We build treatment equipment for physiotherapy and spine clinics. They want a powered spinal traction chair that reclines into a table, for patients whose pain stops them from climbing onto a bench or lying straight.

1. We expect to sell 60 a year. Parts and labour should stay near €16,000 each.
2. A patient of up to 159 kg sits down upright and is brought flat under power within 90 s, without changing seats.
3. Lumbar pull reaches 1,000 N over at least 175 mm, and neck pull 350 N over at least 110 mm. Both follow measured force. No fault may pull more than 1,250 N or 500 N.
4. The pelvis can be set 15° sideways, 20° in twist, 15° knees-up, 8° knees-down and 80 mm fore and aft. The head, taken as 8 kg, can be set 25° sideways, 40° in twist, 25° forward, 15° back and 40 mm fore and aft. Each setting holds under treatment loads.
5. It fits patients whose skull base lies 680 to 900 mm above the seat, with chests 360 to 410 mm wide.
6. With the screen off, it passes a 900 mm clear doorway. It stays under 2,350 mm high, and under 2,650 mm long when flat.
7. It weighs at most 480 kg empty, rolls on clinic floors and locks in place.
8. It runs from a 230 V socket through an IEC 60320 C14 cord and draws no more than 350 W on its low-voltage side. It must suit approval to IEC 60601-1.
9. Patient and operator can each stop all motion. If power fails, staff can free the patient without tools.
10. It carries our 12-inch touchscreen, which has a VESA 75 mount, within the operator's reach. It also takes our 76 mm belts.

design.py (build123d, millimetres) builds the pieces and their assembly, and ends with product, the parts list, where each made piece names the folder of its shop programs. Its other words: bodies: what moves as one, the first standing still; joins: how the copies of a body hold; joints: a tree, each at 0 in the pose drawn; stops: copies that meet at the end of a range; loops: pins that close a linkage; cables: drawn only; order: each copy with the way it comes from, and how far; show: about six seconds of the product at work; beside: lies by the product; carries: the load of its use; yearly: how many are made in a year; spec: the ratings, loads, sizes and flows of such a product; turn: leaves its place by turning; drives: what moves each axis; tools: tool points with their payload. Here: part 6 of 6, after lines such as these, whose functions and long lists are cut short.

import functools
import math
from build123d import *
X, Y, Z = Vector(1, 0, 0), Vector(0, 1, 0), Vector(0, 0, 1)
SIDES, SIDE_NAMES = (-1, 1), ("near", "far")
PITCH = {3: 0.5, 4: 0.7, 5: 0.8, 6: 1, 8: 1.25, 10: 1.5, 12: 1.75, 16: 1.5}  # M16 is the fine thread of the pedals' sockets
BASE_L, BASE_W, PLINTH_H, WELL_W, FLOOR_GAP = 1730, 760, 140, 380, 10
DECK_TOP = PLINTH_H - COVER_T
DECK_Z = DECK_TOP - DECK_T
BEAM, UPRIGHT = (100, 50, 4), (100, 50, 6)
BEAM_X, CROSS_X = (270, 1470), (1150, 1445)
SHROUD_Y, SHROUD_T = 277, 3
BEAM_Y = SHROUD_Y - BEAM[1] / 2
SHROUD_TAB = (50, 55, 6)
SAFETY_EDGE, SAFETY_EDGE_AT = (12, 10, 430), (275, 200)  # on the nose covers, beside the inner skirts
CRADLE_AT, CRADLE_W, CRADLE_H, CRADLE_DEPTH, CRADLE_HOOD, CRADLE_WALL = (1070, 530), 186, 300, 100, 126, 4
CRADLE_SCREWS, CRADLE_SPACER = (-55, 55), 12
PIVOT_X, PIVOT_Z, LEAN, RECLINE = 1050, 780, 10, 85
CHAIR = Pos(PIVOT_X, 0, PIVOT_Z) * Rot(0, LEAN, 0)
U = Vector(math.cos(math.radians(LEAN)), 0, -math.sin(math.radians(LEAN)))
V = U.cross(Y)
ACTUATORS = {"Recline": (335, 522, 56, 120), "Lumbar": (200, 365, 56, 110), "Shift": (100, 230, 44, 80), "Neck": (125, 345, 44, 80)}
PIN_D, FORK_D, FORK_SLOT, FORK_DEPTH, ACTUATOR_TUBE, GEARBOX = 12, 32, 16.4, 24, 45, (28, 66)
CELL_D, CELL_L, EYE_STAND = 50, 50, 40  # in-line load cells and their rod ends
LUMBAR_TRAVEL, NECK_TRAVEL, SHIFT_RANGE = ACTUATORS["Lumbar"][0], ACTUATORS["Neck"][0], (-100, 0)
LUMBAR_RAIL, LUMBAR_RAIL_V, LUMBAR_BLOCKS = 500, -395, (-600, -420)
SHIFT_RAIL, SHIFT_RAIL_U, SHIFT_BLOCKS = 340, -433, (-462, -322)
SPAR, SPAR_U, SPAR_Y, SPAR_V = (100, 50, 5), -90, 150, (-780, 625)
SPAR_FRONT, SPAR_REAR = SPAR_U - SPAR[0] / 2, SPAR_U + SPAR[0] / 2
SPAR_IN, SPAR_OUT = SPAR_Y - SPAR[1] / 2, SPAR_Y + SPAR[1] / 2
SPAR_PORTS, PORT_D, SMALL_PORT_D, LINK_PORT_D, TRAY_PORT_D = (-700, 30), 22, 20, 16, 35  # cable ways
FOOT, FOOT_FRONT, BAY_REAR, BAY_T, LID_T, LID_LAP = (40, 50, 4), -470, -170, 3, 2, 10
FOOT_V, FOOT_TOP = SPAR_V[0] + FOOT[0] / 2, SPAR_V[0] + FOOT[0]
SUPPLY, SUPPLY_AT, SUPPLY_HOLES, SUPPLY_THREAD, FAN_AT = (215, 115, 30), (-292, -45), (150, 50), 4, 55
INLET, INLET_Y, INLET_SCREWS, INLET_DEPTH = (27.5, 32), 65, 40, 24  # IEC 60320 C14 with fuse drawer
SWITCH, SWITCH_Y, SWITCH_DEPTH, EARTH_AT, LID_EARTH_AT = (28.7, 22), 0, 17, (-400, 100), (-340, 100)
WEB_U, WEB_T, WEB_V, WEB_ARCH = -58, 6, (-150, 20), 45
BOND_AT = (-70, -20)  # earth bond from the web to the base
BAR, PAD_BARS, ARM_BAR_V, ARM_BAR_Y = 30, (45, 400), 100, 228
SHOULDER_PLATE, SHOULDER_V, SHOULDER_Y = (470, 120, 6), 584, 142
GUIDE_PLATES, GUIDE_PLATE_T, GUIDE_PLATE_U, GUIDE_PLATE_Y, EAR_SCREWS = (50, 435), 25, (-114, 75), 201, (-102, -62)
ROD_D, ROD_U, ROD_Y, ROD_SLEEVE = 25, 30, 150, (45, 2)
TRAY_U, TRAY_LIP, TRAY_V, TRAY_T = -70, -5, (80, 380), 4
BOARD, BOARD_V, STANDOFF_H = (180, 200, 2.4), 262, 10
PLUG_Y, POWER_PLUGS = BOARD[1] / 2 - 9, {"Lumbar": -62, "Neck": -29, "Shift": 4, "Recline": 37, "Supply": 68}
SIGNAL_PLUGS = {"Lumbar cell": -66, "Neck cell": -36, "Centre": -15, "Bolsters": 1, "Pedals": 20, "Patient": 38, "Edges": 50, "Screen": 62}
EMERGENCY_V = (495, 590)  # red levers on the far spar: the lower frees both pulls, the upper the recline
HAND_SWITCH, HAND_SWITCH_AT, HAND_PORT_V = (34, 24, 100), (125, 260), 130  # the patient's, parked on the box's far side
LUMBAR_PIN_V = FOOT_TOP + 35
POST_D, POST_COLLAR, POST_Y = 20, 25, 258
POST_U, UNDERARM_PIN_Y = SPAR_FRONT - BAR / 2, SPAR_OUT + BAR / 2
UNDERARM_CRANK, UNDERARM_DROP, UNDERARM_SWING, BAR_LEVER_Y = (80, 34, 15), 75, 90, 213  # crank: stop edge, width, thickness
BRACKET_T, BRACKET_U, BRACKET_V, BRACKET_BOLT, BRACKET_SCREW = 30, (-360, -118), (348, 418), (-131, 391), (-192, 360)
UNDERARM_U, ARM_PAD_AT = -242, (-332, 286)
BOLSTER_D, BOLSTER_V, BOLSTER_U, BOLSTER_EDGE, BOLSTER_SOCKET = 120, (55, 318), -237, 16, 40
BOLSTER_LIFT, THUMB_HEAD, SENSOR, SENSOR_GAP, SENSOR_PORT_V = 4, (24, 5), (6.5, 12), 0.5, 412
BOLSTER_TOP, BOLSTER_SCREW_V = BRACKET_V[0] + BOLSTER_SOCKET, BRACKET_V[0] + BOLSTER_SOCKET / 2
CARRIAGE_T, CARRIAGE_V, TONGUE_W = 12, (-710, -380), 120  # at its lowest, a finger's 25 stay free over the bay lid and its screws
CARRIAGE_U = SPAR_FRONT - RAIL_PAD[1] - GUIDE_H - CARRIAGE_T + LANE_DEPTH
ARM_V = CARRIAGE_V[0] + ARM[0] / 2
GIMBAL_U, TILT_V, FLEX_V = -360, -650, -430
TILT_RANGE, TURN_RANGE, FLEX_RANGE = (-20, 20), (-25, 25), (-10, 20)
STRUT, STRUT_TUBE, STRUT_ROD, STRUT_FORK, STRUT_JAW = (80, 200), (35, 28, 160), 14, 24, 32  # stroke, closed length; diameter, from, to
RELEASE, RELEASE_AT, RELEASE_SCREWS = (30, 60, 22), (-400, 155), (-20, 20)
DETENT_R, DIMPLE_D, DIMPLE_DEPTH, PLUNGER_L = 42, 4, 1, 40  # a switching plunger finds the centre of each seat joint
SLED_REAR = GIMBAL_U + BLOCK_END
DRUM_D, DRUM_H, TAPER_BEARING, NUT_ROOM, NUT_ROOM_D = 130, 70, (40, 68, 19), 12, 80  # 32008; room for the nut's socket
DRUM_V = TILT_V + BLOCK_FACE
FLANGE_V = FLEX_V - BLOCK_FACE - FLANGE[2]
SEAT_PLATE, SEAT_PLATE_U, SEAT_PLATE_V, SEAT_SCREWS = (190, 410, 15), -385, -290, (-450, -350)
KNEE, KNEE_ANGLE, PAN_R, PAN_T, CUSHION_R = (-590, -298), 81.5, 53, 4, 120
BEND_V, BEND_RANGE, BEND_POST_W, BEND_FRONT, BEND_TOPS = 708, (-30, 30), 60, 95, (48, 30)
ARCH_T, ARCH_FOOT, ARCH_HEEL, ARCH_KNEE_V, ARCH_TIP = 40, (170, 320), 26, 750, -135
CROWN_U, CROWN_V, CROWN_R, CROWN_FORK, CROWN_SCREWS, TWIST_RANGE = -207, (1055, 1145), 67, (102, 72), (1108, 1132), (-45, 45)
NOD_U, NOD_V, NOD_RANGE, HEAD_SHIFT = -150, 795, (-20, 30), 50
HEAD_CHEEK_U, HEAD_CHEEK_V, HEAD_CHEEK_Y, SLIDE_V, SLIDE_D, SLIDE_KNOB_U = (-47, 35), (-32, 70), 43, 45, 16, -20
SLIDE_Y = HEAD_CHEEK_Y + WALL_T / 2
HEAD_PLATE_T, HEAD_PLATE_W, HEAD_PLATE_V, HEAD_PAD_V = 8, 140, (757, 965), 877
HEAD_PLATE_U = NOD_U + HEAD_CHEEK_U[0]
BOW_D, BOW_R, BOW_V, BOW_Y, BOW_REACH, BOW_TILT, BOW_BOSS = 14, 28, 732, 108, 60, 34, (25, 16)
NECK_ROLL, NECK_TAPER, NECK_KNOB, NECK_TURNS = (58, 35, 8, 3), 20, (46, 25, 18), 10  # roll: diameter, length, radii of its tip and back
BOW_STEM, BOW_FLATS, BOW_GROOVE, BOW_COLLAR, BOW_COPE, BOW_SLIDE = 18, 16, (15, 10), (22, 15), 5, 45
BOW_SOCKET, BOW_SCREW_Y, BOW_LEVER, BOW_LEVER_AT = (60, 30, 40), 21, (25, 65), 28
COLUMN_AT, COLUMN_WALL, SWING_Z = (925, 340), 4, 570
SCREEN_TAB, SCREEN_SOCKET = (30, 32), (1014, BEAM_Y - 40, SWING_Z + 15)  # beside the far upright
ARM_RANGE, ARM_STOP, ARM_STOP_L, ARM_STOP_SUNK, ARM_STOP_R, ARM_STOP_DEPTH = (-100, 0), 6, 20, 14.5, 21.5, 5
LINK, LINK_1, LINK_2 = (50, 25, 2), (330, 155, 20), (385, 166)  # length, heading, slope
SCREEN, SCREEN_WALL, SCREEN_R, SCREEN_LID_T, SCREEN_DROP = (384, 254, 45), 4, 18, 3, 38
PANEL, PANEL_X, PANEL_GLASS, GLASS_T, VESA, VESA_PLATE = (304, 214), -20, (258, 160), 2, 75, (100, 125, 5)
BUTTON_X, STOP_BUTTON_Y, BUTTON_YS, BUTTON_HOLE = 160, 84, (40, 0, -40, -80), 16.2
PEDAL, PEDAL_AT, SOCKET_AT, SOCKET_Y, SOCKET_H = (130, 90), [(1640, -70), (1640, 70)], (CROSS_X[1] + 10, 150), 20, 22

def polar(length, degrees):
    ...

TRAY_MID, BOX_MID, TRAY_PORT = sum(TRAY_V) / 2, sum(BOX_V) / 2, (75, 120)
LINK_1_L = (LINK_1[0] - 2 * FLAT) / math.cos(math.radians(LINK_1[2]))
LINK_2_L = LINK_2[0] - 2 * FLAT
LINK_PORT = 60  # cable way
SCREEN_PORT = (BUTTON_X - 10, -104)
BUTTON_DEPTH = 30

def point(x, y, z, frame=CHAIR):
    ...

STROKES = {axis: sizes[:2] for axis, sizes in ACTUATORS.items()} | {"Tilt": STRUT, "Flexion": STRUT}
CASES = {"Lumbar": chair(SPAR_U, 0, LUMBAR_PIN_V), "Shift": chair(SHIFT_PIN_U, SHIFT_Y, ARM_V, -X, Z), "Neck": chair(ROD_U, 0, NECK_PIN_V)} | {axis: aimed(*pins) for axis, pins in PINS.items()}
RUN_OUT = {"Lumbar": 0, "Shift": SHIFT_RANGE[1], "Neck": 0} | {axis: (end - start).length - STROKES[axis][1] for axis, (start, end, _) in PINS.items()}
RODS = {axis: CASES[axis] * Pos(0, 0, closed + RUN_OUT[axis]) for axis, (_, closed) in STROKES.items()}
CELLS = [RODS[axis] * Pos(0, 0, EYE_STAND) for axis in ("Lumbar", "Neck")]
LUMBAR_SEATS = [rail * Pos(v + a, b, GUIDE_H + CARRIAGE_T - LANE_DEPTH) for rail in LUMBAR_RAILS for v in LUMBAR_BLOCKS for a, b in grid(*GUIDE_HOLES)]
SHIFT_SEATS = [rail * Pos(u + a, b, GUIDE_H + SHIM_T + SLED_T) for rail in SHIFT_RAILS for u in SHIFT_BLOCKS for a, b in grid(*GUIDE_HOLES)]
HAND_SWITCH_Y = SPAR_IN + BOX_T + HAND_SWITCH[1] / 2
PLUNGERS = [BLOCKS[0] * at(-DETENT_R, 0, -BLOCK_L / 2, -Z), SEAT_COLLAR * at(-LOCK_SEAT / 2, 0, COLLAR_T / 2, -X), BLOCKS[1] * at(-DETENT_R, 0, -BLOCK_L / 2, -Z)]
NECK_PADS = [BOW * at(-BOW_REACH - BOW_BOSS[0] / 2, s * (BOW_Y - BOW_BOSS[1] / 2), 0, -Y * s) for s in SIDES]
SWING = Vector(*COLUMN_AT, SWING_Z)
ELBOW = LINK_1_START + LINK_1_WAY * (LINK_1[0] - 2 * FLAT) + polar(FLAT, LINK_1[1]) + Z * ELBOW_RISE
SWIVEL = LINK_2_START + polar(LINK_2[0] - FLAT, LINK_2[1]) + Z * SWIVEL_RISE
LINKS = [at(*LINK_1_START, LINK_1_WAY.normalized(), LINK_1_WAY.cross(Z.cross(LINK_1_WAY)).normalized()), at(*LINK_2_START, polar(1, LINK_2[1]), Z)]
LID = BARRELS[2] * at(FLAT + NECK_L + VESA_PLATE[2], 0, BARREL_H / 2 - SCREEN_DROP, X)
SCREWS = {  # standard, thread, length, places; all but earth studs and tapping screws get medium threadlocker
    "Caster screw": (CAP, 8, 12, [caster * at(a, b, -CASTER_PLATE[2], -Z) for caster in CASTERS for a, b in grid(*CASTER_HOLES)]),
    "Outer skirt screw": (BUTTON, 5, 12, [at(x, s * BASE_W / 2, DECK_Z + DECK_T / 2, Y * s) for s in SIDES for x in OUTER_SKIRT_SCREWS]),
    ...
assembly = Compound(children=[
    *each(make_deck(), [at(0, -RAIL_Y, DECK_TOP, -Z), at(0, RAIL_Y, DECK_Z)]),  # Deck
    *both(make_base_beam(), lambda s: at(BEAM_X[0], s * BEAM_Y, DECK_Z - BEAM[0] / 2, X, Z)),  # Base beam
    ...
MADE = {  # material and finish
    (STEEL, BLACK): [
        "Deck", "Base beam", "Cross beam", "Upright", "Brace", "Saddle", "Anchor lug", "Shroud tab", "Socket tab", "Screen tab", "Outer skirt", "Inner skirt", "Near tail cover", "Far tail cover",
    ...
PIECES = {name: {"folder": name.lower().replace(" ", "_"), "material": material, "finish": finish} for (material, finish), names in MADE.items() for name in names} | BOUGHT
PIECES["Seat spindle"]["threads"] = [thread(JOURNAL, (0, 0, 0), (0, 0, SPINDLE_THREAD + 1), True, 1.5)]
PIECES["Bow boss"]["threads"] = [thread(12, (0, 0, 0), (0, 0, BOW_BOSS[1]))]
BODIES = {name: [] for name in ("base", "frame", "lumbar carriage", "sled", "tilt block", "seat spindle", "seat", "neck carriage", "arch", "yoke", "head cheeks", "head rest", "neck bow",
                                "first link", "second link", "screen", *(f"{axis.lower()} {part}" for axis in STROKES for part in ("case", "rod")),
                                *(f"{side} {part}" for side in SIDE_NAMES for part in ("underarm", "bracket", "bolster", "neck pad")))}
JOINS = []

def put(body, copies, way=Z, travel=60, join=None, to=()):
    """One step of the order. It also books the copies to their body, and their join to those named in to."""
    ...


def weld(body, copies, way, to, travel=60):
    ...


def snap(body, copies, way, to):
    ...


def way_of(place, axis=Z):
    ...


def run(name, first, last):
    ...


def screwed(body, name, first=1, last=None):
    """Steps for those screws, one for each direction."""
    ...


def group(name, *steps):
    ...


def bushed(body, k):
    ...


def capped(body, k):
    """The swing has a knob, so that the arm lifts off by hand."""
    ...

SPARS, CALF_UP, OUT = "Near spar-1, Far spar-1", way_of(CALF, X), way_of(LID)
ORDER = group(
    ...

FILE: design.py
    screwed("base", "Shroud screw"), put("base", "Cradle-1", -Y), put("base", "Cradle-2", Y),
    put("base", run("Cradle spacer", 1, 2), -Y, 130), put("base", run("Cradle spacer", 3, 4), Y, 130),
    put("base", run("Cradle washer", 1, 2), -Y, 130), put("base", run("Cradle washer", 3, 4), Y, 130), screwed("base", "Cradle screw"),
    group("first link", put("first link", "First link-1"), weld("first link", "Arm pivot barrel-1", -polar(1, LINK_1[1]), "First link-1"), weld("first link", "Arm pivot stud-2", polar(1, LINK_1[1]), "First link-1"), bushed("first link", 1),
          snap("first link", run("Link grommet", 1, 2), way_of(LINKS[0], Y), "First link-1")),
    group("second link", put("second link", "Second link-1"), weld("second link", "Arm pivot barrel-2", -polar(1, LINK_2[1]), "Second link-1"), weld("second link", "Arm pivot stud-3", polar(1, LINK_2[1]), "Second link-1"), bushed("second link", 2),
          snap("second link", run("Link grommet", 3, 4), way_of(LINKS[1], Y), "Second link-1")),
    group("screen bracket", put("screen", "Screen neck-1"), weld("screen", "Arm pivot barrel-3", -OUT, "Screen neck-1"), weld("screen", "Screen plate-1", OUT, "Screen neck-1"), bushed("screen", 3)),
    group("screen",
          put("screen", "Screen housing-1"), put("screen", "Stop button-1, Stop button head-1", OUT), put("screen", run("Push button", 1, 4), OUT),
          put("screen", run("Button nut", 1, 5), -OUT), put("screen", "Screen lid-1", -OUT), screwed("screen", "Screen lid screw"), put("screen", "Touchscreen computer-1, Touchscreen glass-1", OUT),
          snap("screen", "Small grommet-2", -OUT, "Screen lid-1"), put("", "@screen bracket", -OUT), screwed("screen", "VESA screw")),
    put("", "@first link", Z, 100), capped("base", 1), put("", "@second link", Z, 100), capped("first link", 2), put("", "@screen", Z, 100), capped("second link", 3),
    put("base", "Pedal-1, Pedal treadle-1"), put("base", "Pedal-2, Pedal treadle-2"),
)["steps"]
JOINS += [[f"Taper bearing cup-{k}", "Rotation drum-1", "press"] for k in (1, 2)] + [["Touchscreen glass-1", "Touchscreen computer-1", "glue"], ["Mains switch-1", "Inlet plate-1", "snap"]]


def joint(name, kind, parent, moves, place, axis, span, **more):
    return {"name": name, "type": kind, "on": parent, "moves": moves, "at": list(place), "axis": list(axis), "range": list(span), **more}


def stops(name, span, first, second):
    return [{"joint": name, "at": end, "between": [first, second]} for end in span]


def actuator_joints(axis, parent):
    """An actuator or strut swings on its rear pin, and its rod runs out through the stroke."""
    case, rod = f"{axis.lower()} case", f"{axis.lower()} rod"
    return [joint(case, "hinge", parent, case, CASES[axis].position, way_of(CASES[axis], Y), (-10, 10)),
            joint(rod, "slide", case, rod, RODS[axis].position, way_of(CASES[axis]), (-RUN_OUT[axis], STROKES[axis][0] - RUN_OUT[axis]))]


def side_joints(k, s):
    """The settings that fit one side to the patient: the crank swings in as the bracket swings out."""
    crank, bracket, bolster, neck = (f"{SIDE_NAMES[k - 1]} {part}" for part in ("underarm", "bracket", "bolster", "neck pad"))
    return [joint(crank, "turn-slide", "frame", crank, point(POST_U, s * UNDERARM_PIN_Y, ARM_BAR_V), V, (), after={bracket: UNDERARM_SWING}, holds_by=["Underarm bar-1", f"Underarm pin-{k}"])
            | {"range": {"slide": [-UNDERARM_DROP, 0], "turn": sorted((0, s * UNDERARM_SWING))}},
            joint(bracket, "hinge", crank, bracket, point(POST_U, s * POST_Y, BRACKET_BOLT[1]), -V * s, (0, UNDERARM_SWING), holds_by=[f"Underarm bracket-{k}", f"Underarm post-{k}"]),
            joint(bolster, "slide", bracket, bolster, point(BOLSTER_U, s * POST_Y, BOLSTER_SCREW_V), V, (0, BOLSTER_LIFT), holds_by="load"),
            joint(neck, "screw", "neck bow", neck, NECK_PADS[k - 1].position, way_of(NECK_PADS[k - 1]), (0, 360 * NECK_TURNS), pitch=PITCH[12])]


def side_stops(k, s):
    crank, bracket, bolster, neck = (f"{SIDE_NAMES[k - 1]} {part}" for part in ("underarm", "bracket", "bolster", "neck pad"))
    return [*stops(f"{crank}.slide", [0], f"Post washer-{k}", "Underarm bar-1"), *stops(f"{crank}.slide", [-UNDERARM_DROP], f"Underarm crank-{k}", "Underarm bar-1"),
            *stops(f"{crank}.turn", (0, s * UNDERARM_SWING), f"Underarm crank-{k}", f"{SIDE_NAMES[k - 1].capitalize()} spar-1"),
            *stops(bracket, (0, UNDERARM_SWING), f"Post screw-{k}", f"Underarm bracket-{k}"), *stops(bolster, (0, BOLSTER_LIFT), f"Bolster rod-{k}", f"Bolster screw-{k}"),
            *stops(neck, [0], f"Neck roll core-{k}", f"Bow boss-{k}"), *stops(neck, [360 * NECK_TURNS], f"Neck knob-{k}", f"Bow boss-{k}")]


def fitted(swing, turns):
    """Both underarm supports and both neck rolls, closed that far."""
    return {name: value for side, s in zip(SIDE_NAMES, SIDES) for name, value in ((f"{side} underarm.turn", s * swing), (f"{side} bracket", swing), (f"{side} neck pad", 360 * turns))}


PINNED_TO = {"Recline": ("base", "frame"), "Lumbar": ("frame", "lumbar carriage"), "Shift": ("lumbar carriage", "sled"), "Neck": ("frame", "neck carriage"),
             "Tilt": ("sled", "tilt block"), "Flexion": ("seat", "seat spindle")}


def cable(d, *route, finish="black rubber"):
    """route: (body, point) from end to end; the cable runs smoothly through them."""
    points = [p for _, p in route]
    ways = [(b - p).normalized() + (p - a).normalized() for a, p, b in zip(points, points[1:], points[2:])]
    ways = [points[1] - points[0], *ways, points[-1] - points[-2]]
    return {"d": d, "finish": finish, "through": [[body, list(p), list(way.normalized())] for (body, p), way in zip(route, ways)]}


def on(body, *points, frame=CHAIR):
    return [(body, point(*p, frame)) for p in points]


def lead_from(axis, side):
    """Out of the side of an actuator's gear box."""
    r, z = ACTUATORS[axis][2] / 2, sum(GEARBOX) / 2
    return on(f"{axis.lower()} case", (r, side * (r + 3), z), (r, side * (r + 20), z), frame=CASES[axis])


def plug(name):
    """Onto that plug of the controller board."""
    y, v = (POWER_PLUGS[name], BOARD_V - PLUG_Y) if name in POWER_PLUGS else (SIGNAL_PLUGS[name], BOARD_V + PLUG_Y)
    top = TRAY_U + TRAY_T + STANDOFF_H + BOARD[2] + (12 if name in POWER_PLUGS else 7)
    return on("frame", (top + 18, y, v), (top, y, v))


def tray_port(side, lane):
    y, v = side * TRAY_PORT[0] + lane, TRAY_PORT[1]
    return on("frame", (TRAY_U - 22, y, v - 22), (TRAY_U, y, v), (TRAY_U + 40, y, v + 25))


def up_spar(side):
    low, high = SPAR_PORTS
    way = [(SPAR_IN - 12, low), (SPAR_IN + 6, low), *((SPAR_Y, v) for v in (low + 40, low + 80, high - 80, high - 40)), (SPAR_IN + 6, high), (SPAR_IN - 12, high)]
    return on("frame", *((SPAR_U, side * y, v) for y, v in way))


def over_pivot(lane):
    """Up the far upright, close under the recline axis, and behind the web into the tray."""
    y = BEAM_Y - BEAM[1] / 2 - 12
    return [*on("base", (PIVOT_X + 30 + lane, y, 585), (PIVOT_X + 30 + lane, y - 10, 645), frame=Pos()),
            *on("frame", (72 + lane, SPAR_Y + 10, -35), (62 + lane, 105, -30), (lane, 75 + lane, -15), (SPAR_REAR - 6, 70 + lane, 25), (SPAR_REAR - 6, 70 + lane, TRAY_V[0]), (TRAY_LIP - 10 + lane, 70 + lane, TRAY_V[0] + 70))]


def along_base(lane):
    y = BEAM_Y - BEAM[1] / 2 - 8
    z = DECK_TOP + 25 + lane
    return on("base", (CROSS_X[1] - 70, y - 35, z), (CROSS_X[1] - 130, y - 5, z), (PIVOT_X + 150, y, z), (PIVOT_X + 90, y, z + 5),
              *((PIVOT_X + 30 + lane, y, DECK_TOP + up) for up in (90, 140, 390)), frame=Pos())

def switch_lead(k, body):
    """Out of the back of a centre switch."""
    return on(body, (0, 0, PLUNGER_L), (0, 0, PLUNGER_L + 14), frame=PLUNGERS[k - 1])


def bowden(k, axis, *between):
    """From a release lever to the head in its strut's fork."""
    y, v, z = SIDES[k - 1] * RELEASE_AT[1], SEAT_PLATE_V - RELEASE[2] / 2, -STRUT_JAW - 4
    return cable(5, *on("seat", *((RELEASE_AT[0] - RELEASE[1] / 2 - u, y, v) for u in (0, 20))), *between, *on(f"{axis.lower()} rod", (0, -40, z), (0, -FORK_D / 2, z), frame=RODS[axis]))


def through_link(body, place, length):
    side = LINK[1] / 2
    return on(body, (0, side + 22, length - LINK_PORT + 14), (0, side + 6, length - LINK_PORT + 3), (0, side - 7, length - LINK_PORT - 3),
              *((0, 0, z) for z in (length - LINK_PORT - 25, length - LINK_PORT - 45, LINK_PORT + 45, LINK_PORT + 25)),
              (0, side - 7, LINK_PORT + 3), (0, side + 6, LINK_PORT - 3), (0, side + 22, LINK_PORT - 14), frame=place)


def mains_wires(pole, terminal_y, colour):
    """From the inlet to one pole of the switch, and on to the supply."""
    v = FOOT_V + 5.5 * pole
    return [cable(2.5, *on("frame", (INLET_REAR, INLET_Y + 7 * pole, v), (INLET_REAR + 14, INLET_Y - 15, v), (SWITCH_REAR + 18, SWITCH_Y + 22, v), (SWITCH_REAR, SWITCH_Y + 10, v)), finish=colour),
            cable(2.5, *on("frame", (SWITCH_REAR, SWITCH_Y, v), (SWITCH_REAR + 18, SWITCH_Y - 6, v), *to_terminal(terminal_y)), finish=colour)]


def to_terminal(y):
    u, v = SUPPLY_AT[0] - SUPPLY[0] / 2 + 7, SPAR_V[0] + BAY_T + 16
    return [(u - 20, SUPPLY_AT[1] + y, v + 8), (u, SUPPLY_AT[1] + y, v)]


def quick_release(axis, k, lane, side, *between):
    """From a red lever round the back of the far spar, and on to the clutch in an actuator's gear box."""
    v, y, r, z = EMERGENCY_V[k - 1] + lane, SPAR_OUT + RELEASE[2] / 2, ACTUATORS[axis][2] / 2, sum(GEARBOX) / 2
    start = on("frame", (SPAR_U + RELEASE[1] / 2, y, v), (SPAR_REAR - 2, y, v), (SPAR_REAR + 20, SPAR_Y + 12, v), (SPAR_REAR + 18, SPAR_IN, v), (SPAR_REAR - 15, SPAR_IN - 28, v - 12))
    return cable(5, *start, *between, *on(f"{axis.lower()} case", (0, side * (r + 25), z), (0, side * (r + 3), z), frame=CASES[axis]))


def sensor_lead(k, s):
    """Out of the bracket's inner side, in a loop to the spar, and behind it into the rear box."""
    inner, top = POST_Y - BRACKET_T / 2, BOLSTER_TOP + BOLSTER_LIFT + SENSOR_GAP + SENSOR[1]
    bracket = [(BOLSTER_U, POST_Y, top), (BOLSTER_U, POST_Y - 2, SENSOR_PORT_V - 2), (BOLSTER_U, POST_Y - 8, SENSOR_PORT_V), (BOLSTER_U, inner, SENSOR_PORT_V),
               (BOLSTER_U + 12, inner - 9, SENSOR_PORT_V - 3), (POST_U - 20, inner - 9, BOLSTER_SCREW_V)]
    frame = [(SPAR_U - 20, SPAR_OUT + 45, 250), (SPAR_U + 20, SPAR_OUT + 20, 270), (SPAR_REAR - 12, SPAR_OUT + 8, TRAY_V[1]), (SPAR_REAR + 5, SPAR_OUT - 8, TRAY_V[1] + 25),
             (SPAR_REAR + 5, SPAR_IN - 5, TRAY_V[1] + 25), (TRAY_LIP - 10, 40, TRAY_V[1] + 15)]
    return cable(2.5, *on(f"{SIDE_NAMES[k - 1]} bracket", *((u, s * y, v) for u, y, v in bracket)), *on("frame", *((u, s * y, v) for u, y, v in frame)), *plug("Bolsters"))


def edge_lead(s, lane, *between):
    """From a safety edge along the deck, and up the far upright."""
    (x, y), z = SAFETY_EDGE_AT, PLINTH_H + SAFETY_EDGE[1] / 2
    start = on("base", (x + SAFETY_EDGE[2] / 2, s * y, z), *((u, s * (y + 7), z - 1) for u in (525, 560, PIVOT_X - 110, PIVOT_X - 70)), frame=Pos())
    return cable(2.5, *start, *between, *along_base(lane)[-3:], *over_pivot(lane), *on("frame", (TRAY_LIP - 2, 52 + lane / 3, BOARD_V)), *plug("Edges"))


INLET_REAR, SWITCH_REAR = (FOOT_FRONT - BAY_T + depth for depth in (INLET_DEPTH, SWITCH_DEPTH))
EARTH_TOP, BUTTON_BACK = (*EARTH_AT, SPAR_V[0] + BAY_T + 6), SCREEN_LID_T + SCREEN[2] - BUTTON_DEPTH
PANEL_EDGE, SOCKET_END = PANEL_X + PANEL[0] / 2, SOCKET_AT[0] + SHROUD_TAB[2] + 36
SCREEN_TERMINAL = (PANEL_EDGE, SCREEN_PORT[1] + 8, 25)
UNDER_LINK = [(-42, -20), (-45, 10), (-25, 38)]
SCREEN_LEAD = [
    *on("screen", (*SCREEN_PORT, 6), (*SCREEN_PORT, -15), (70, -40, -60), frame=LID),
    *on("second link", *((x, y, LINK_2_L - LINK_PORT + 20) for x, y in UNDER_LINK), frame=LINKS[1]), *through_link("second link", LINKS[1], LINK_2_L),
    *on("first link", (0, 55, LINK_1_L + 10), frame=LINKS[0]), *through_link("first link", LINKS[0], LINK_1_L),
    *on("first link", *((x, y, LINK_PORT - 10) for x, y in reversed(UNDER_LINK)), frame=LINKS[0]),
    *on("base", (COLUMN_AT[0] - 100, SHROUD_Y + 25, SWING_Z + 45), (COLUMN_AT[0] - 90, SHROUD_Y - 25, SWING_Z + 50), (SCREEN_SOCKET[0] - 66, BEAM_Y - 37, SWING_Z + 17),
        (SCREEN_SOCKET[0] - 36, *SCREEN_SOCKET[1:]), frame=Pos())]
SEAT_UP = {"lumbar": 100}  # only then do the seat's hand-set joints have their whole ranges
CRANK_LEVER = 0.18  # m, the recline actuator's shortest lever

product = {
    "name": "Spinal decompression chair",
    "yearly": 60,
    "pieces": PIECES,
    "bodies": BODIES,
    "joins": JOINS,
    "joints": [
        joint("recline", "hinge", "base", "frame", point(0, 0, 0), Y, (0, RECLINE)),
        joint("lumbar", "slide", "frame", "lumbar carriage", point(CARRIAGE_U, 0, sum(LUMBAR_BLOCKS) / 2), V, (0, LUMBAR_TRAVEL)),
        joint("seat shift", "slide", "lumbar carriage", "sled", point(SHIFT_RAIL_U, 0, ARM_V), U, SHIFT_RANGE),
        joint("seat tilt", "hinge", "sled", "tilt block", point(GIMBAL_U, 0, TILT_V), U, TILT_RANGE, after=SEAT_UP, holds_by=["Tilt strut-1", "Tilt strut rod-1"]),
        joint("seat rotation", "hinge", "tilt block", "seat spindle", point(GIMBAL_U, 0, DRUM_V + DRUM_H / 2), V, TURN_RANGE, after=SEAT_UP, holds_by=["Seat lock collar-1", "Seat spindle-1"]),
        joint("seat flexion", "hinge", "seat spindle", "seat", point(GIMBAL_U, 0, FLEX_V), Y, FLEX_RANGE, after=SEAT_UP, holds_by=["Flexion strut-1", "Flexion strut rod-1"]),
        joint("neck", "slide", "frame", "neck carriage", point(ROD_U, ROD_Y, GUIDE_PLATES[1]), V, (0, NECK_TRAVEL)),
        joint("head side bend", "hinge", "neck carriage", "arch", point(sum(ARCH_FOOT) / 2, 0, BEND_V), U, BEND_RANGE, holds_by=["Head lock collar-1", "Bend shaft-1"]),
        joint("head rotation", "hinge", "arch", "yoke", point(CROWN_U, 0, sum(CROWN_V) / 2), V, TWIST_RANGE, holds_by=["Head lock collar-2", "Crown spindle-1"]),
        joint("head flexion", "hinge", "yoke", "head cheeks", point(NOD_U, 0, NOD_V), -Y, NOD_RANGE, holds_by=["Head lock collar-3", "Nod shaft-1"]),
        joint("head shift", "slide", "head cheeks", "head rest", point(NOD_U, -SLIDE_Y, NOD_V + SLIDE_V), -U, (0, HEAD_SHIFT), holds_by=["Star knob-1", "Head slide rod-1"]),
        joint("neck bow", "turn-slide", "head rest", "neck bow", point(HEAD_PLATE_U + BOW_LEVER_AT, 0, BOW_V), -U, (), after={"neck bow.slide": BOW_SLIDE}, holds_by=["Bow lever-1", "Bow stem-1"])
        | {"range": {"slide": [0, BOW_SLIDE], "turn": [0, 360]}},
        joint("screen swing", "hinge", "base", "first link", SWING, Z, ARM_RANGE, holds_by=["Keyed washer-1", "Friction washer-1"]),
        joint("screen elbow", "hinge", "first link", "second link", ELBOW, Z, ARM_RANGE, holds_by=["Keyed washer-2", "Friction washer-2"]),
        joint("screen swivel", "hinge", "second link", "screen", SWIVEL, Z, ARM_RANGE, holds_by=["Keyed washer-3", "Friction washer-3"]),
        *side_joints(1, -1), *side_joints(2, 1),
        *(part for axis, (parent, _) in PINNED_TO.items() for part in actuator_joints(axis, parent)),
    ],
    "loops": [{"between": [f"{axis.lower()} rod", moved], "at": list(RODS[axis].position), "axis": list(way_of(RODS[axis], Y))} for axis, (_, moved) in PINNED_TO.items()],
    "stops": [
        *stops("recline", [0], "Near spar-1", "Rest buffer-1"), *side_stops(1, -1), *side_stops(2, 1),
        *stops("seat tilt", TILT_RANGE, "Gimbal stop pin-1", "Sled rear wall-1"), *stops("seat rotation", TURN_RANGE, "Rotation stop-1", "Rotation drum-1"),
        *stops("seat flexion", FLEX_RANGE, "Gimbal stop pin-2", "Far seat cheek-1"), *stops("head side bend", BEND_RANGE, "Bend stop pin-1", "Rear bend post-1"),
        *stops("head rotation", TWIST_RANGE, "Head stop pin-1", "Crown housing-1"), *stops("head flexion", NOD_RANGE, "Head stop pin-2", "Far head cheek-1"),
        *stops("head shift", [0], "Head plate-1", "Near head cheek-1"), *stops("head shift", [HEAD_SHIFT], "Slide stop washer-1", "Near head cheek-1"),
        *stops("neck bow.slide", [0], "Bow stem-1", "Head plate-1"), *stops("neck bow.slide", [BOW_SLIDE], "Slide stop washer-3", "Bow socket-1"),
        *(stop for k, name in enumerate(("screen swing", "screen elbow", "screen swivel"), 1) for stop in stops(name, ARM_RANGE, f"Arm stop pin-{k}", f"Arm pivot stud-{k}")),
    ],
    "drives": [  # "brake" is the self-locking worm and screw
        {"joint": "recline", "by": ["Recline actuator-1", "Recline actuator rod-1"], "rated": round(10000 * CRANK_LEVER), "peak": round(10000 * CRANK_LEVER), "speed": 1.3, "brake": True},
        {"joint": "lumbar", "by": ["Lumbar actuator-1", "Lumbar actuator rod-1"], "rated": 4500, "peak": 4500, "speed": 8, "brake": True},
        {"joint": "seat shift", "by": ["Shift actuator-1", "Shift actuator rod-1"], "rated": 2500, "peak": 2500, "speed": 9, "brake": True},
        {"joint": "neck", "by": ["Neck actuator-1", "Neck actuator rod-1"], "rated": 2500, "peak": 2500, "speed": 9, "brake": True},
    ],
    "tools": [{"on": "Seat pan-1", "at": list(point(-450, 0, KNEE[1] + CUSHION_R)), "payload_kg": 159}, {"on": "Head plate-1", "at": list(point(-255, 0, HEAD_PAD_V)), "payload_kg": 8}],
    "carries": [{"on": ["Seat cover-1"], "newtons": 1560}],
    "beside": ["Pedal-1", "Pedal treadle-1", "Pedal-2", "Pedal treadle-2"],
    # Mains 115 / 230 V, 10 A: fused inlet with cord lock, two-pole switch, power supply; earth to its own stud on the frame, and on to the supply, the lid and the base.
    #   There is no battery, so the switch turns everything off. Without power, the two red levers free the pulls and the recline.
    #   The lumbar release is one-way: freed, the seat can run toward slack, but never sinks from under the patient.
    # 24 V, 14.6 A from the supply to the board's 16 A supply plug, fused at 15 A. The motors are pulsed, so that the sum stays under that.
    #   The screen (2 A), the stop loops with the bolster sensors (0.5 A) and the 5 V converter (1 A) each have a fuse of their own behind it.
    # 24 V motor rail, the only way to any motor: through two relays in series, whose contacts are tested at each start; the reservoir capacitors lie before them.
    #   Each coil runs through its own contact of the stop button and of the hand switch; the first also needs the controller's heartbeat, the second the guard's.
    #   A reversing relay (8 A) and a PWM MOSFET (47 A) for each actuator (recline 7 A, lumbar 5 A, shift 3 A, neck 3 A), each on a five-pole plug with its Hall counter.
    #   The worms hold without power. At rest, the lumbar and neck relays point toward slack.
    # 5 V, 1 A from the board's converter: the controller with Hall counters, pedals and centre switches, and a second processor, the guard, with a tilt sensor and a buzzer.
    #   Each has an HX711 on its own bridge of each load cell. A bridge has its own four cores and a live zero, so that any broken core reads out of range.
    #   Zero and the carriages' weights are stored at calibration, and checked on the empty chair at each start. The seat weighs the patient before the supports are closed.
    # The guard trips at 1100 N on the underarms (the reading plus the patient's weight along the spine), at 410 N on the neck, when 150 N hold a carriage or the legs' frame back
    #   where no pull is due, at a motor's current limit, and when two bridges differ by 50 N. A trip, the hand switch or the stop button clears a latch that holds both pulls' relays at rest.
    #   After a trip for too much pull, or when the hand switch is let go, the guard eases the pulls to 60 N and 40 N, for 6 s at most, and drops the rail; after any other it drops the rail at once.
    #   Only pressing and releasing the stop button sets the latch again, and nothing then moves by itself. Recline, shift and the way down to boarding run only while their button is held.
    # Bolster sensors: 24 V, in series on one plug. While either bolster is lifted or a lead is broken, a gate keeps the controller from raising the seat; the guard can still ease a pull.
    # While a centre switch is open, the seat isn't shifted rearward, nor brought down by either drive below 30 degrees of recline.
    # Safety edges: each is a loop with a resistor at its end, which the guard reads. While one is pressed or its lead is broken, the recline, lumbar and shift drives can only raise the legs.
    # Screen plug: 24 V, 1 A and RS-485 to the touchscreen computer, and two loops through the stop button. The four push buttons go to the computer.
    #   The socket at the far upright parts them all, so that nothing moves while the screen is off.
    # Each cable is tied down at its grommets, and the earth wires end in ring terminals on toothed washers; ties, terminals and washers are left out
    "cables": [
        *mains_wires(1, 30, "brown plastic"), *mains_wires(-1, 20, "blue plastic"),
        cable(2.5, *on("frame", (INLET_REAR, INLET_Y, FOOT_V + 10), (INLET_REAR + 25, INLET_Y + 12, FOOT_V + 8), EARTH_TOP), finish="green plastic"),
        cable(2.5, *on("frame", EARTH_TOP, (EARTH_AT[0] + 25, EARTH_AT[1] + 12, FOOT_V), (LID_EARTH_AT[0] + 40, EARTH_AT[1] + 12, FOOT_V), (LID_EARTH_AT[0] + 40, EARTH_AT[1] - 14, FOOT_V + 6),
                       (*LID_EARTH_AT, FOOT_TOP - 6)), finish="green plastic"),
        cable(2.5, *on("frame", EARTH_TOP, (EARTH_AT[0] - 8, INLET_Y, FOOT_V + 8), *to_terminal(42)), finish="green plastic"),
        cable(7, *on("frame", *to_terminal(-20)[::-1], (SUPPLY_AT[0] - SUPPLY[0] / 2 - 12, 10, FOOT_V + 14), (SUPPLY_AT[0] - 80, 35, FOOT_V + 10), (BAY_REAR - 30, INLET_Y, FOOT_V), (BAY_REAR + 20, INLET_Y, FOOT_V),
                     (SPAR_FRONT + 8, 80, FOOT_TOP), (SPAR_U - 22, 96, SPAR_PORTS[0] - 12)), *up_spar(1), *tray_port(1, 8), *plug("Supply")),
        cable(7, *lead_from("Lumbar", -1), *up_spar(-1), *tray_port(-1, -8), *plug("Lumbar")),
        cable(7, *lead_from("Shift", 1), *on("lumbar carriage", (-10, 105, ARM_V + 120)), *on("frame", (-10, 100, -380), (SPAR_U + 10, 100, -300), (SPAR_U, 90, -20)), *tray_port(1, -8), *plug("Shift")),
        cable(7, *lead_from("Neck", -1), *on("frame", (ROD_U - 15, POWER_PLUGS["Neck"] - 22, BOARD_V - PLUG_Y - 15)), *plug("Neck")),
        cable(7, *lead_from("Recline", -1), *on("base", (CROSS_X[1] - 30, 120, DECK_TOP + 60), frame=Pos()), *along_base(0), *over_pivot(0), *plug("Recline")),
        cable(5, *on("lumbar carriage", (0, -CELL_D / 2, CELL_L / 2), (0, -CELL_D - 10, CELL_L / 2), (0, -80, -20), frame=CELLS[0]), *on("frame", (-55, -112, -220), (SPAR_U + 10, -112, -170), (SPAR_U, -90, -20)),
              *tray_port(-1, 8), *on("frame", (TRAY_LIP - 10, -80, BOARD_V)), *plug("Lumbar cell")),
        cable(5, *on("neck carriage", (0, -CELL_D / 2, CELL_L / 2), (-10, -CELL_D - 5, CELL_L / 2), (-65, -62, 0), frame=CELLS[1]),
              *on("frame", (-105, -60, SHOULDER_V), (-130, -50, SHOULDER_V - 25), (-115, -45, GUIDE_PLATES[1] + 30), (TRAY_U + 20, -36, TRAY_V[1] + 25)), *plug("Neck cell")),
        cable(3, *switch_lead(3, "seat"), *on("seat", (GIMBAL_U + 40, 135, FLEX_V)), *on("tilt block", (GIMBAL_U + 100, 70, FLANGE_V - 30)), *switch_lead(2, "tilt block")[::-1]),
        cable(3, *switch_lead(2, "tilt block"), *on("tilt block", (GIMBAL_U + 105, -35, DRUM_V + DRUM_H)), *on("sled", (SLED_REAR + 60, -40, TILT_V)), *switch_lead(1, "sled")[::-1]),
        cable(3, *switch_lead(1, "sled"), *on("sled", (SLED_REAR + 62, -55, ARM_V + 20)),
              *on("lumbar carriage", (CARRIAGE_U - 10, -90, -560), (CARRIAGE_U - 10, -95, CARRIAGE_V[1] - 10), (CARRIAGE_U + 6, -95, CARRIAGE_V[1] + 14), (CARRIAGE_U + 35, -98, CARRIAGE_V[1] - 10)),
              *on("frame", (SPAR_U + 20, -112, -290), (SPAR_U, -116, -200), (SPAR_U - 8, -96, -20)), *tray_port(-1, 0), *on("frame", (TRAY_LIP - 10, -70, BOARD_V)), *plug("Centre")),
        cable(5, *on("frame", *((HAND_SWITCH_AT[0], y, v) for y, v in ((HAND_SWITCH_Y, HAND_SWITCH_AT[1]), (HAND_SWITCH_Y + 5, HAND_PORT_V + 50), (HAND_SWITCH_Y + 8, HAND_PORT_V + 12),
                                                                      (SPAR_IN + 8, HAND_PORT_V), (SPAR_IN - 15, HAND_PORT_V))), (60, 100, BOARD_V - 60), (TRAY_LIP, 40, BOARD_V + 40)), *plug("Patient")),
        cable(4, *on("frame", (WEB_U + WEB_T + 4, *BOND_AT), (0, -85, -25), (60, -110, -35), (70, -SPAR_Y - 10, -45)),
              *on("base", (CRADLE_AT[0] + 10, 45 - BEAM_Y, 650), (CRADLE_AT[0], UPRIGHT[1] / 2 + 4 - BEAM_Y, CRADLE_AT[1] + CRADLE_SCREWS[1]), frame=Pos()), finish="green plastic"),
        sensor_lead(1, -1), sensor_lead(2, 1),
        quick_release("Neck", 1, -6, 1, *on("frame", (SPAR_REAR - 18, 88, GUIDE_PLATES[1]), (TRAY_LIP, 80, TRAY_V[1]), (ROD_U, 75, BOARD_V - 50))),
        quick_release("Lumbar", 1, 6, -1, *on("frame", (SPAR_U, 0, EMERGENCY_V[0] - 10), *((SPAR_FRONT + 18, 7 - SPAR_IN, v) for v in (GUIDE_PLATES[1], TRAY_V[1], LUMBAR_RAIL_V, LUMBAR_PIN_V + 150, LUMBAR_PIN_V + 110)))),
        quick_release("Recline", 2, 0, -1, *on("frame", (SPAR_REAR - 22, 105, GUIDE_PLATES[1]), (TRAY_LIP, 105, TRAY_V[1] - 20)), *over_pivot(25)[::-1], *along_base(25)[::-1]),
        bowden(1, "Flexion", *on("seat", (GIMBAL_U - 110, -125, SEAT_PLATE_V - 30))),
        # The tilt's Bowden cable crosses all three seat joints, and hangs in a slack loop behind the calf pad
        bowden(2, "Tilt", *on("seat", (GIMBAL_U - 180, 145, SEAT_PLATE_V - 25), (GIMBAL_U - 245, 110, FLEX_V + 30)), *on("tilt rod", (-20, -120, -40), frame=RODS["Tilt"])),
        *(cable(4, *on("base", (SOCKET_AT[0] - 4, SOCKET_AT[1] + s * SOCKET_Y, DECK_Z + SOCKET_H), (SOCKET_AT[0] - 30, SOCKET_AT[1] + s * SOCKET_Y, DECK_Z + SOCKET_H + 5), frame=Pos()),
                *along_base(14 + 3 * s), *over_pivot(14 + 3 * s), *on("frame", (TRAY_LIP - 10, 45 + 3 * s, BOARD_V)), *plug("Pedals")) for s in SIDES),
        *(cable(5, *on("base", (x - PEDAL[0] / 2, y, 8), (x - PEDAL[0] / 2 - 25, y + 10, 12), (SOCKET_END + 45, SOCKET_AT[1] + s * SOCKET_Y, 110),
                       (SOCKET_END + 15, SOCKET_AT[1] + s * SOCKET_Y, DECK_Z + SOCKET_H), (SOCKET_END, SOCKET_AT[1] + s * SOCKET_Y, DECK_Z + SOCKET_H), frame=Pos())) for s, (x, y) in zip(SIDES, PEDAL_AT)),
        edge_lead(1, -5.5),
        edge_lead(-1, 6, *on("base", (CROSS_X[0] - 20, -180, 143), (CROSS_X[0], -100, 141), (CROSS_X[0], 100, 141), (CROSS_X[0] - 20, 180, 155), frame=Pos())),
        cable(5, *on("screen", SCREEN_TERMINAL, frame=LID), *SCREEN_LEAD),
        cable(5, *on("base", (SCREEN_SOCKET[0] + 10, *SCREEN_SOCKET[1:]), frame=Pos()), *over_pivot(-10), *on("frame", (TRAY_LIP - 20, 55, BOARD_V)), *plug("Screen")),
        cable(3, *on("screen", (BUTTON_X, STOP_BUTTON_Y, BUTTON_BACK), *((BUTTON_X + 16, y, 10) for y in (STOP_BUTTON_Y - 15, BUTTON_YS[0], *BUTTON_YS[-2:])), SCREEN_TERMINAL, frame=LID)),
        *(cable(3, *on("screen", (BUTTON_X, y, BUTTON_BACK), (BUTTON_X - 10, y, 9), (PANEL_EDGE, y, 12), frame=LID)) for y in BUTTON_YS),
    ],
    "order": ORDER,
    "show": [
        {"move": {"lumbar": 150, "seat shift": -30, "neck": 100, "screen swing": -45, **fitted(65, 4)}, "seconds": 1},
        {"move": {"recline": 80}, "seconds": 1.6},
        {"move": {"seat tilt": 12, "seat rotation": 15, "seat flexion": 12, "head side bend": 15, "head rotation": 25, "head flexion": 15, "head shift": 25}, "seconds": 1},
        {"move": {"lumbar": 100, "neck": NECK_TRAVEL, "seat shift": 0}, "seconds": 1},
        {"move": {"seat tilt": 0, "seat rotation": 0, "seat flexion": 0, "head side bend": 0, "head rotation": 0, "head flexion": 0, "head shift": 0}, "seconds": 0.7},
        {"move": {"recline": 0, "lumbar": 0, "neck": 0, "screen swing": 0, **fitted(0, 0)}, "seconds": 1.5},
    ],
    "spec": {"grams": 415000, "volts": 230, "watts": 350, "mates": [["Screen plate-1", "VESA 75"]],
             "loads": [{"on": "Seat plate-1", "newtons": 1000, "way": list(V), "at": list(point(SEAT_PLATE_U, 0, SEAT_PLATE_V))},  # lumbar traction
                       *({"on": f"Underarm bracket-{k}", "newtons": 500, "way": list(-V), "at": list(point(UNDERARM_U, s * POST_Y, BRACKET_V[1]))} for k, s in ((1, -1), (2, 1))),  # its reaction
                       *({"on": f"Neck roll-{k}", "newtons": 175, "way": list(-V), "at": list(point(0, 0, NECK_ROLL[1] / 2, pad))} for k, pad in enumerate(NECK_PADS, 1))]},  # neck traction
}
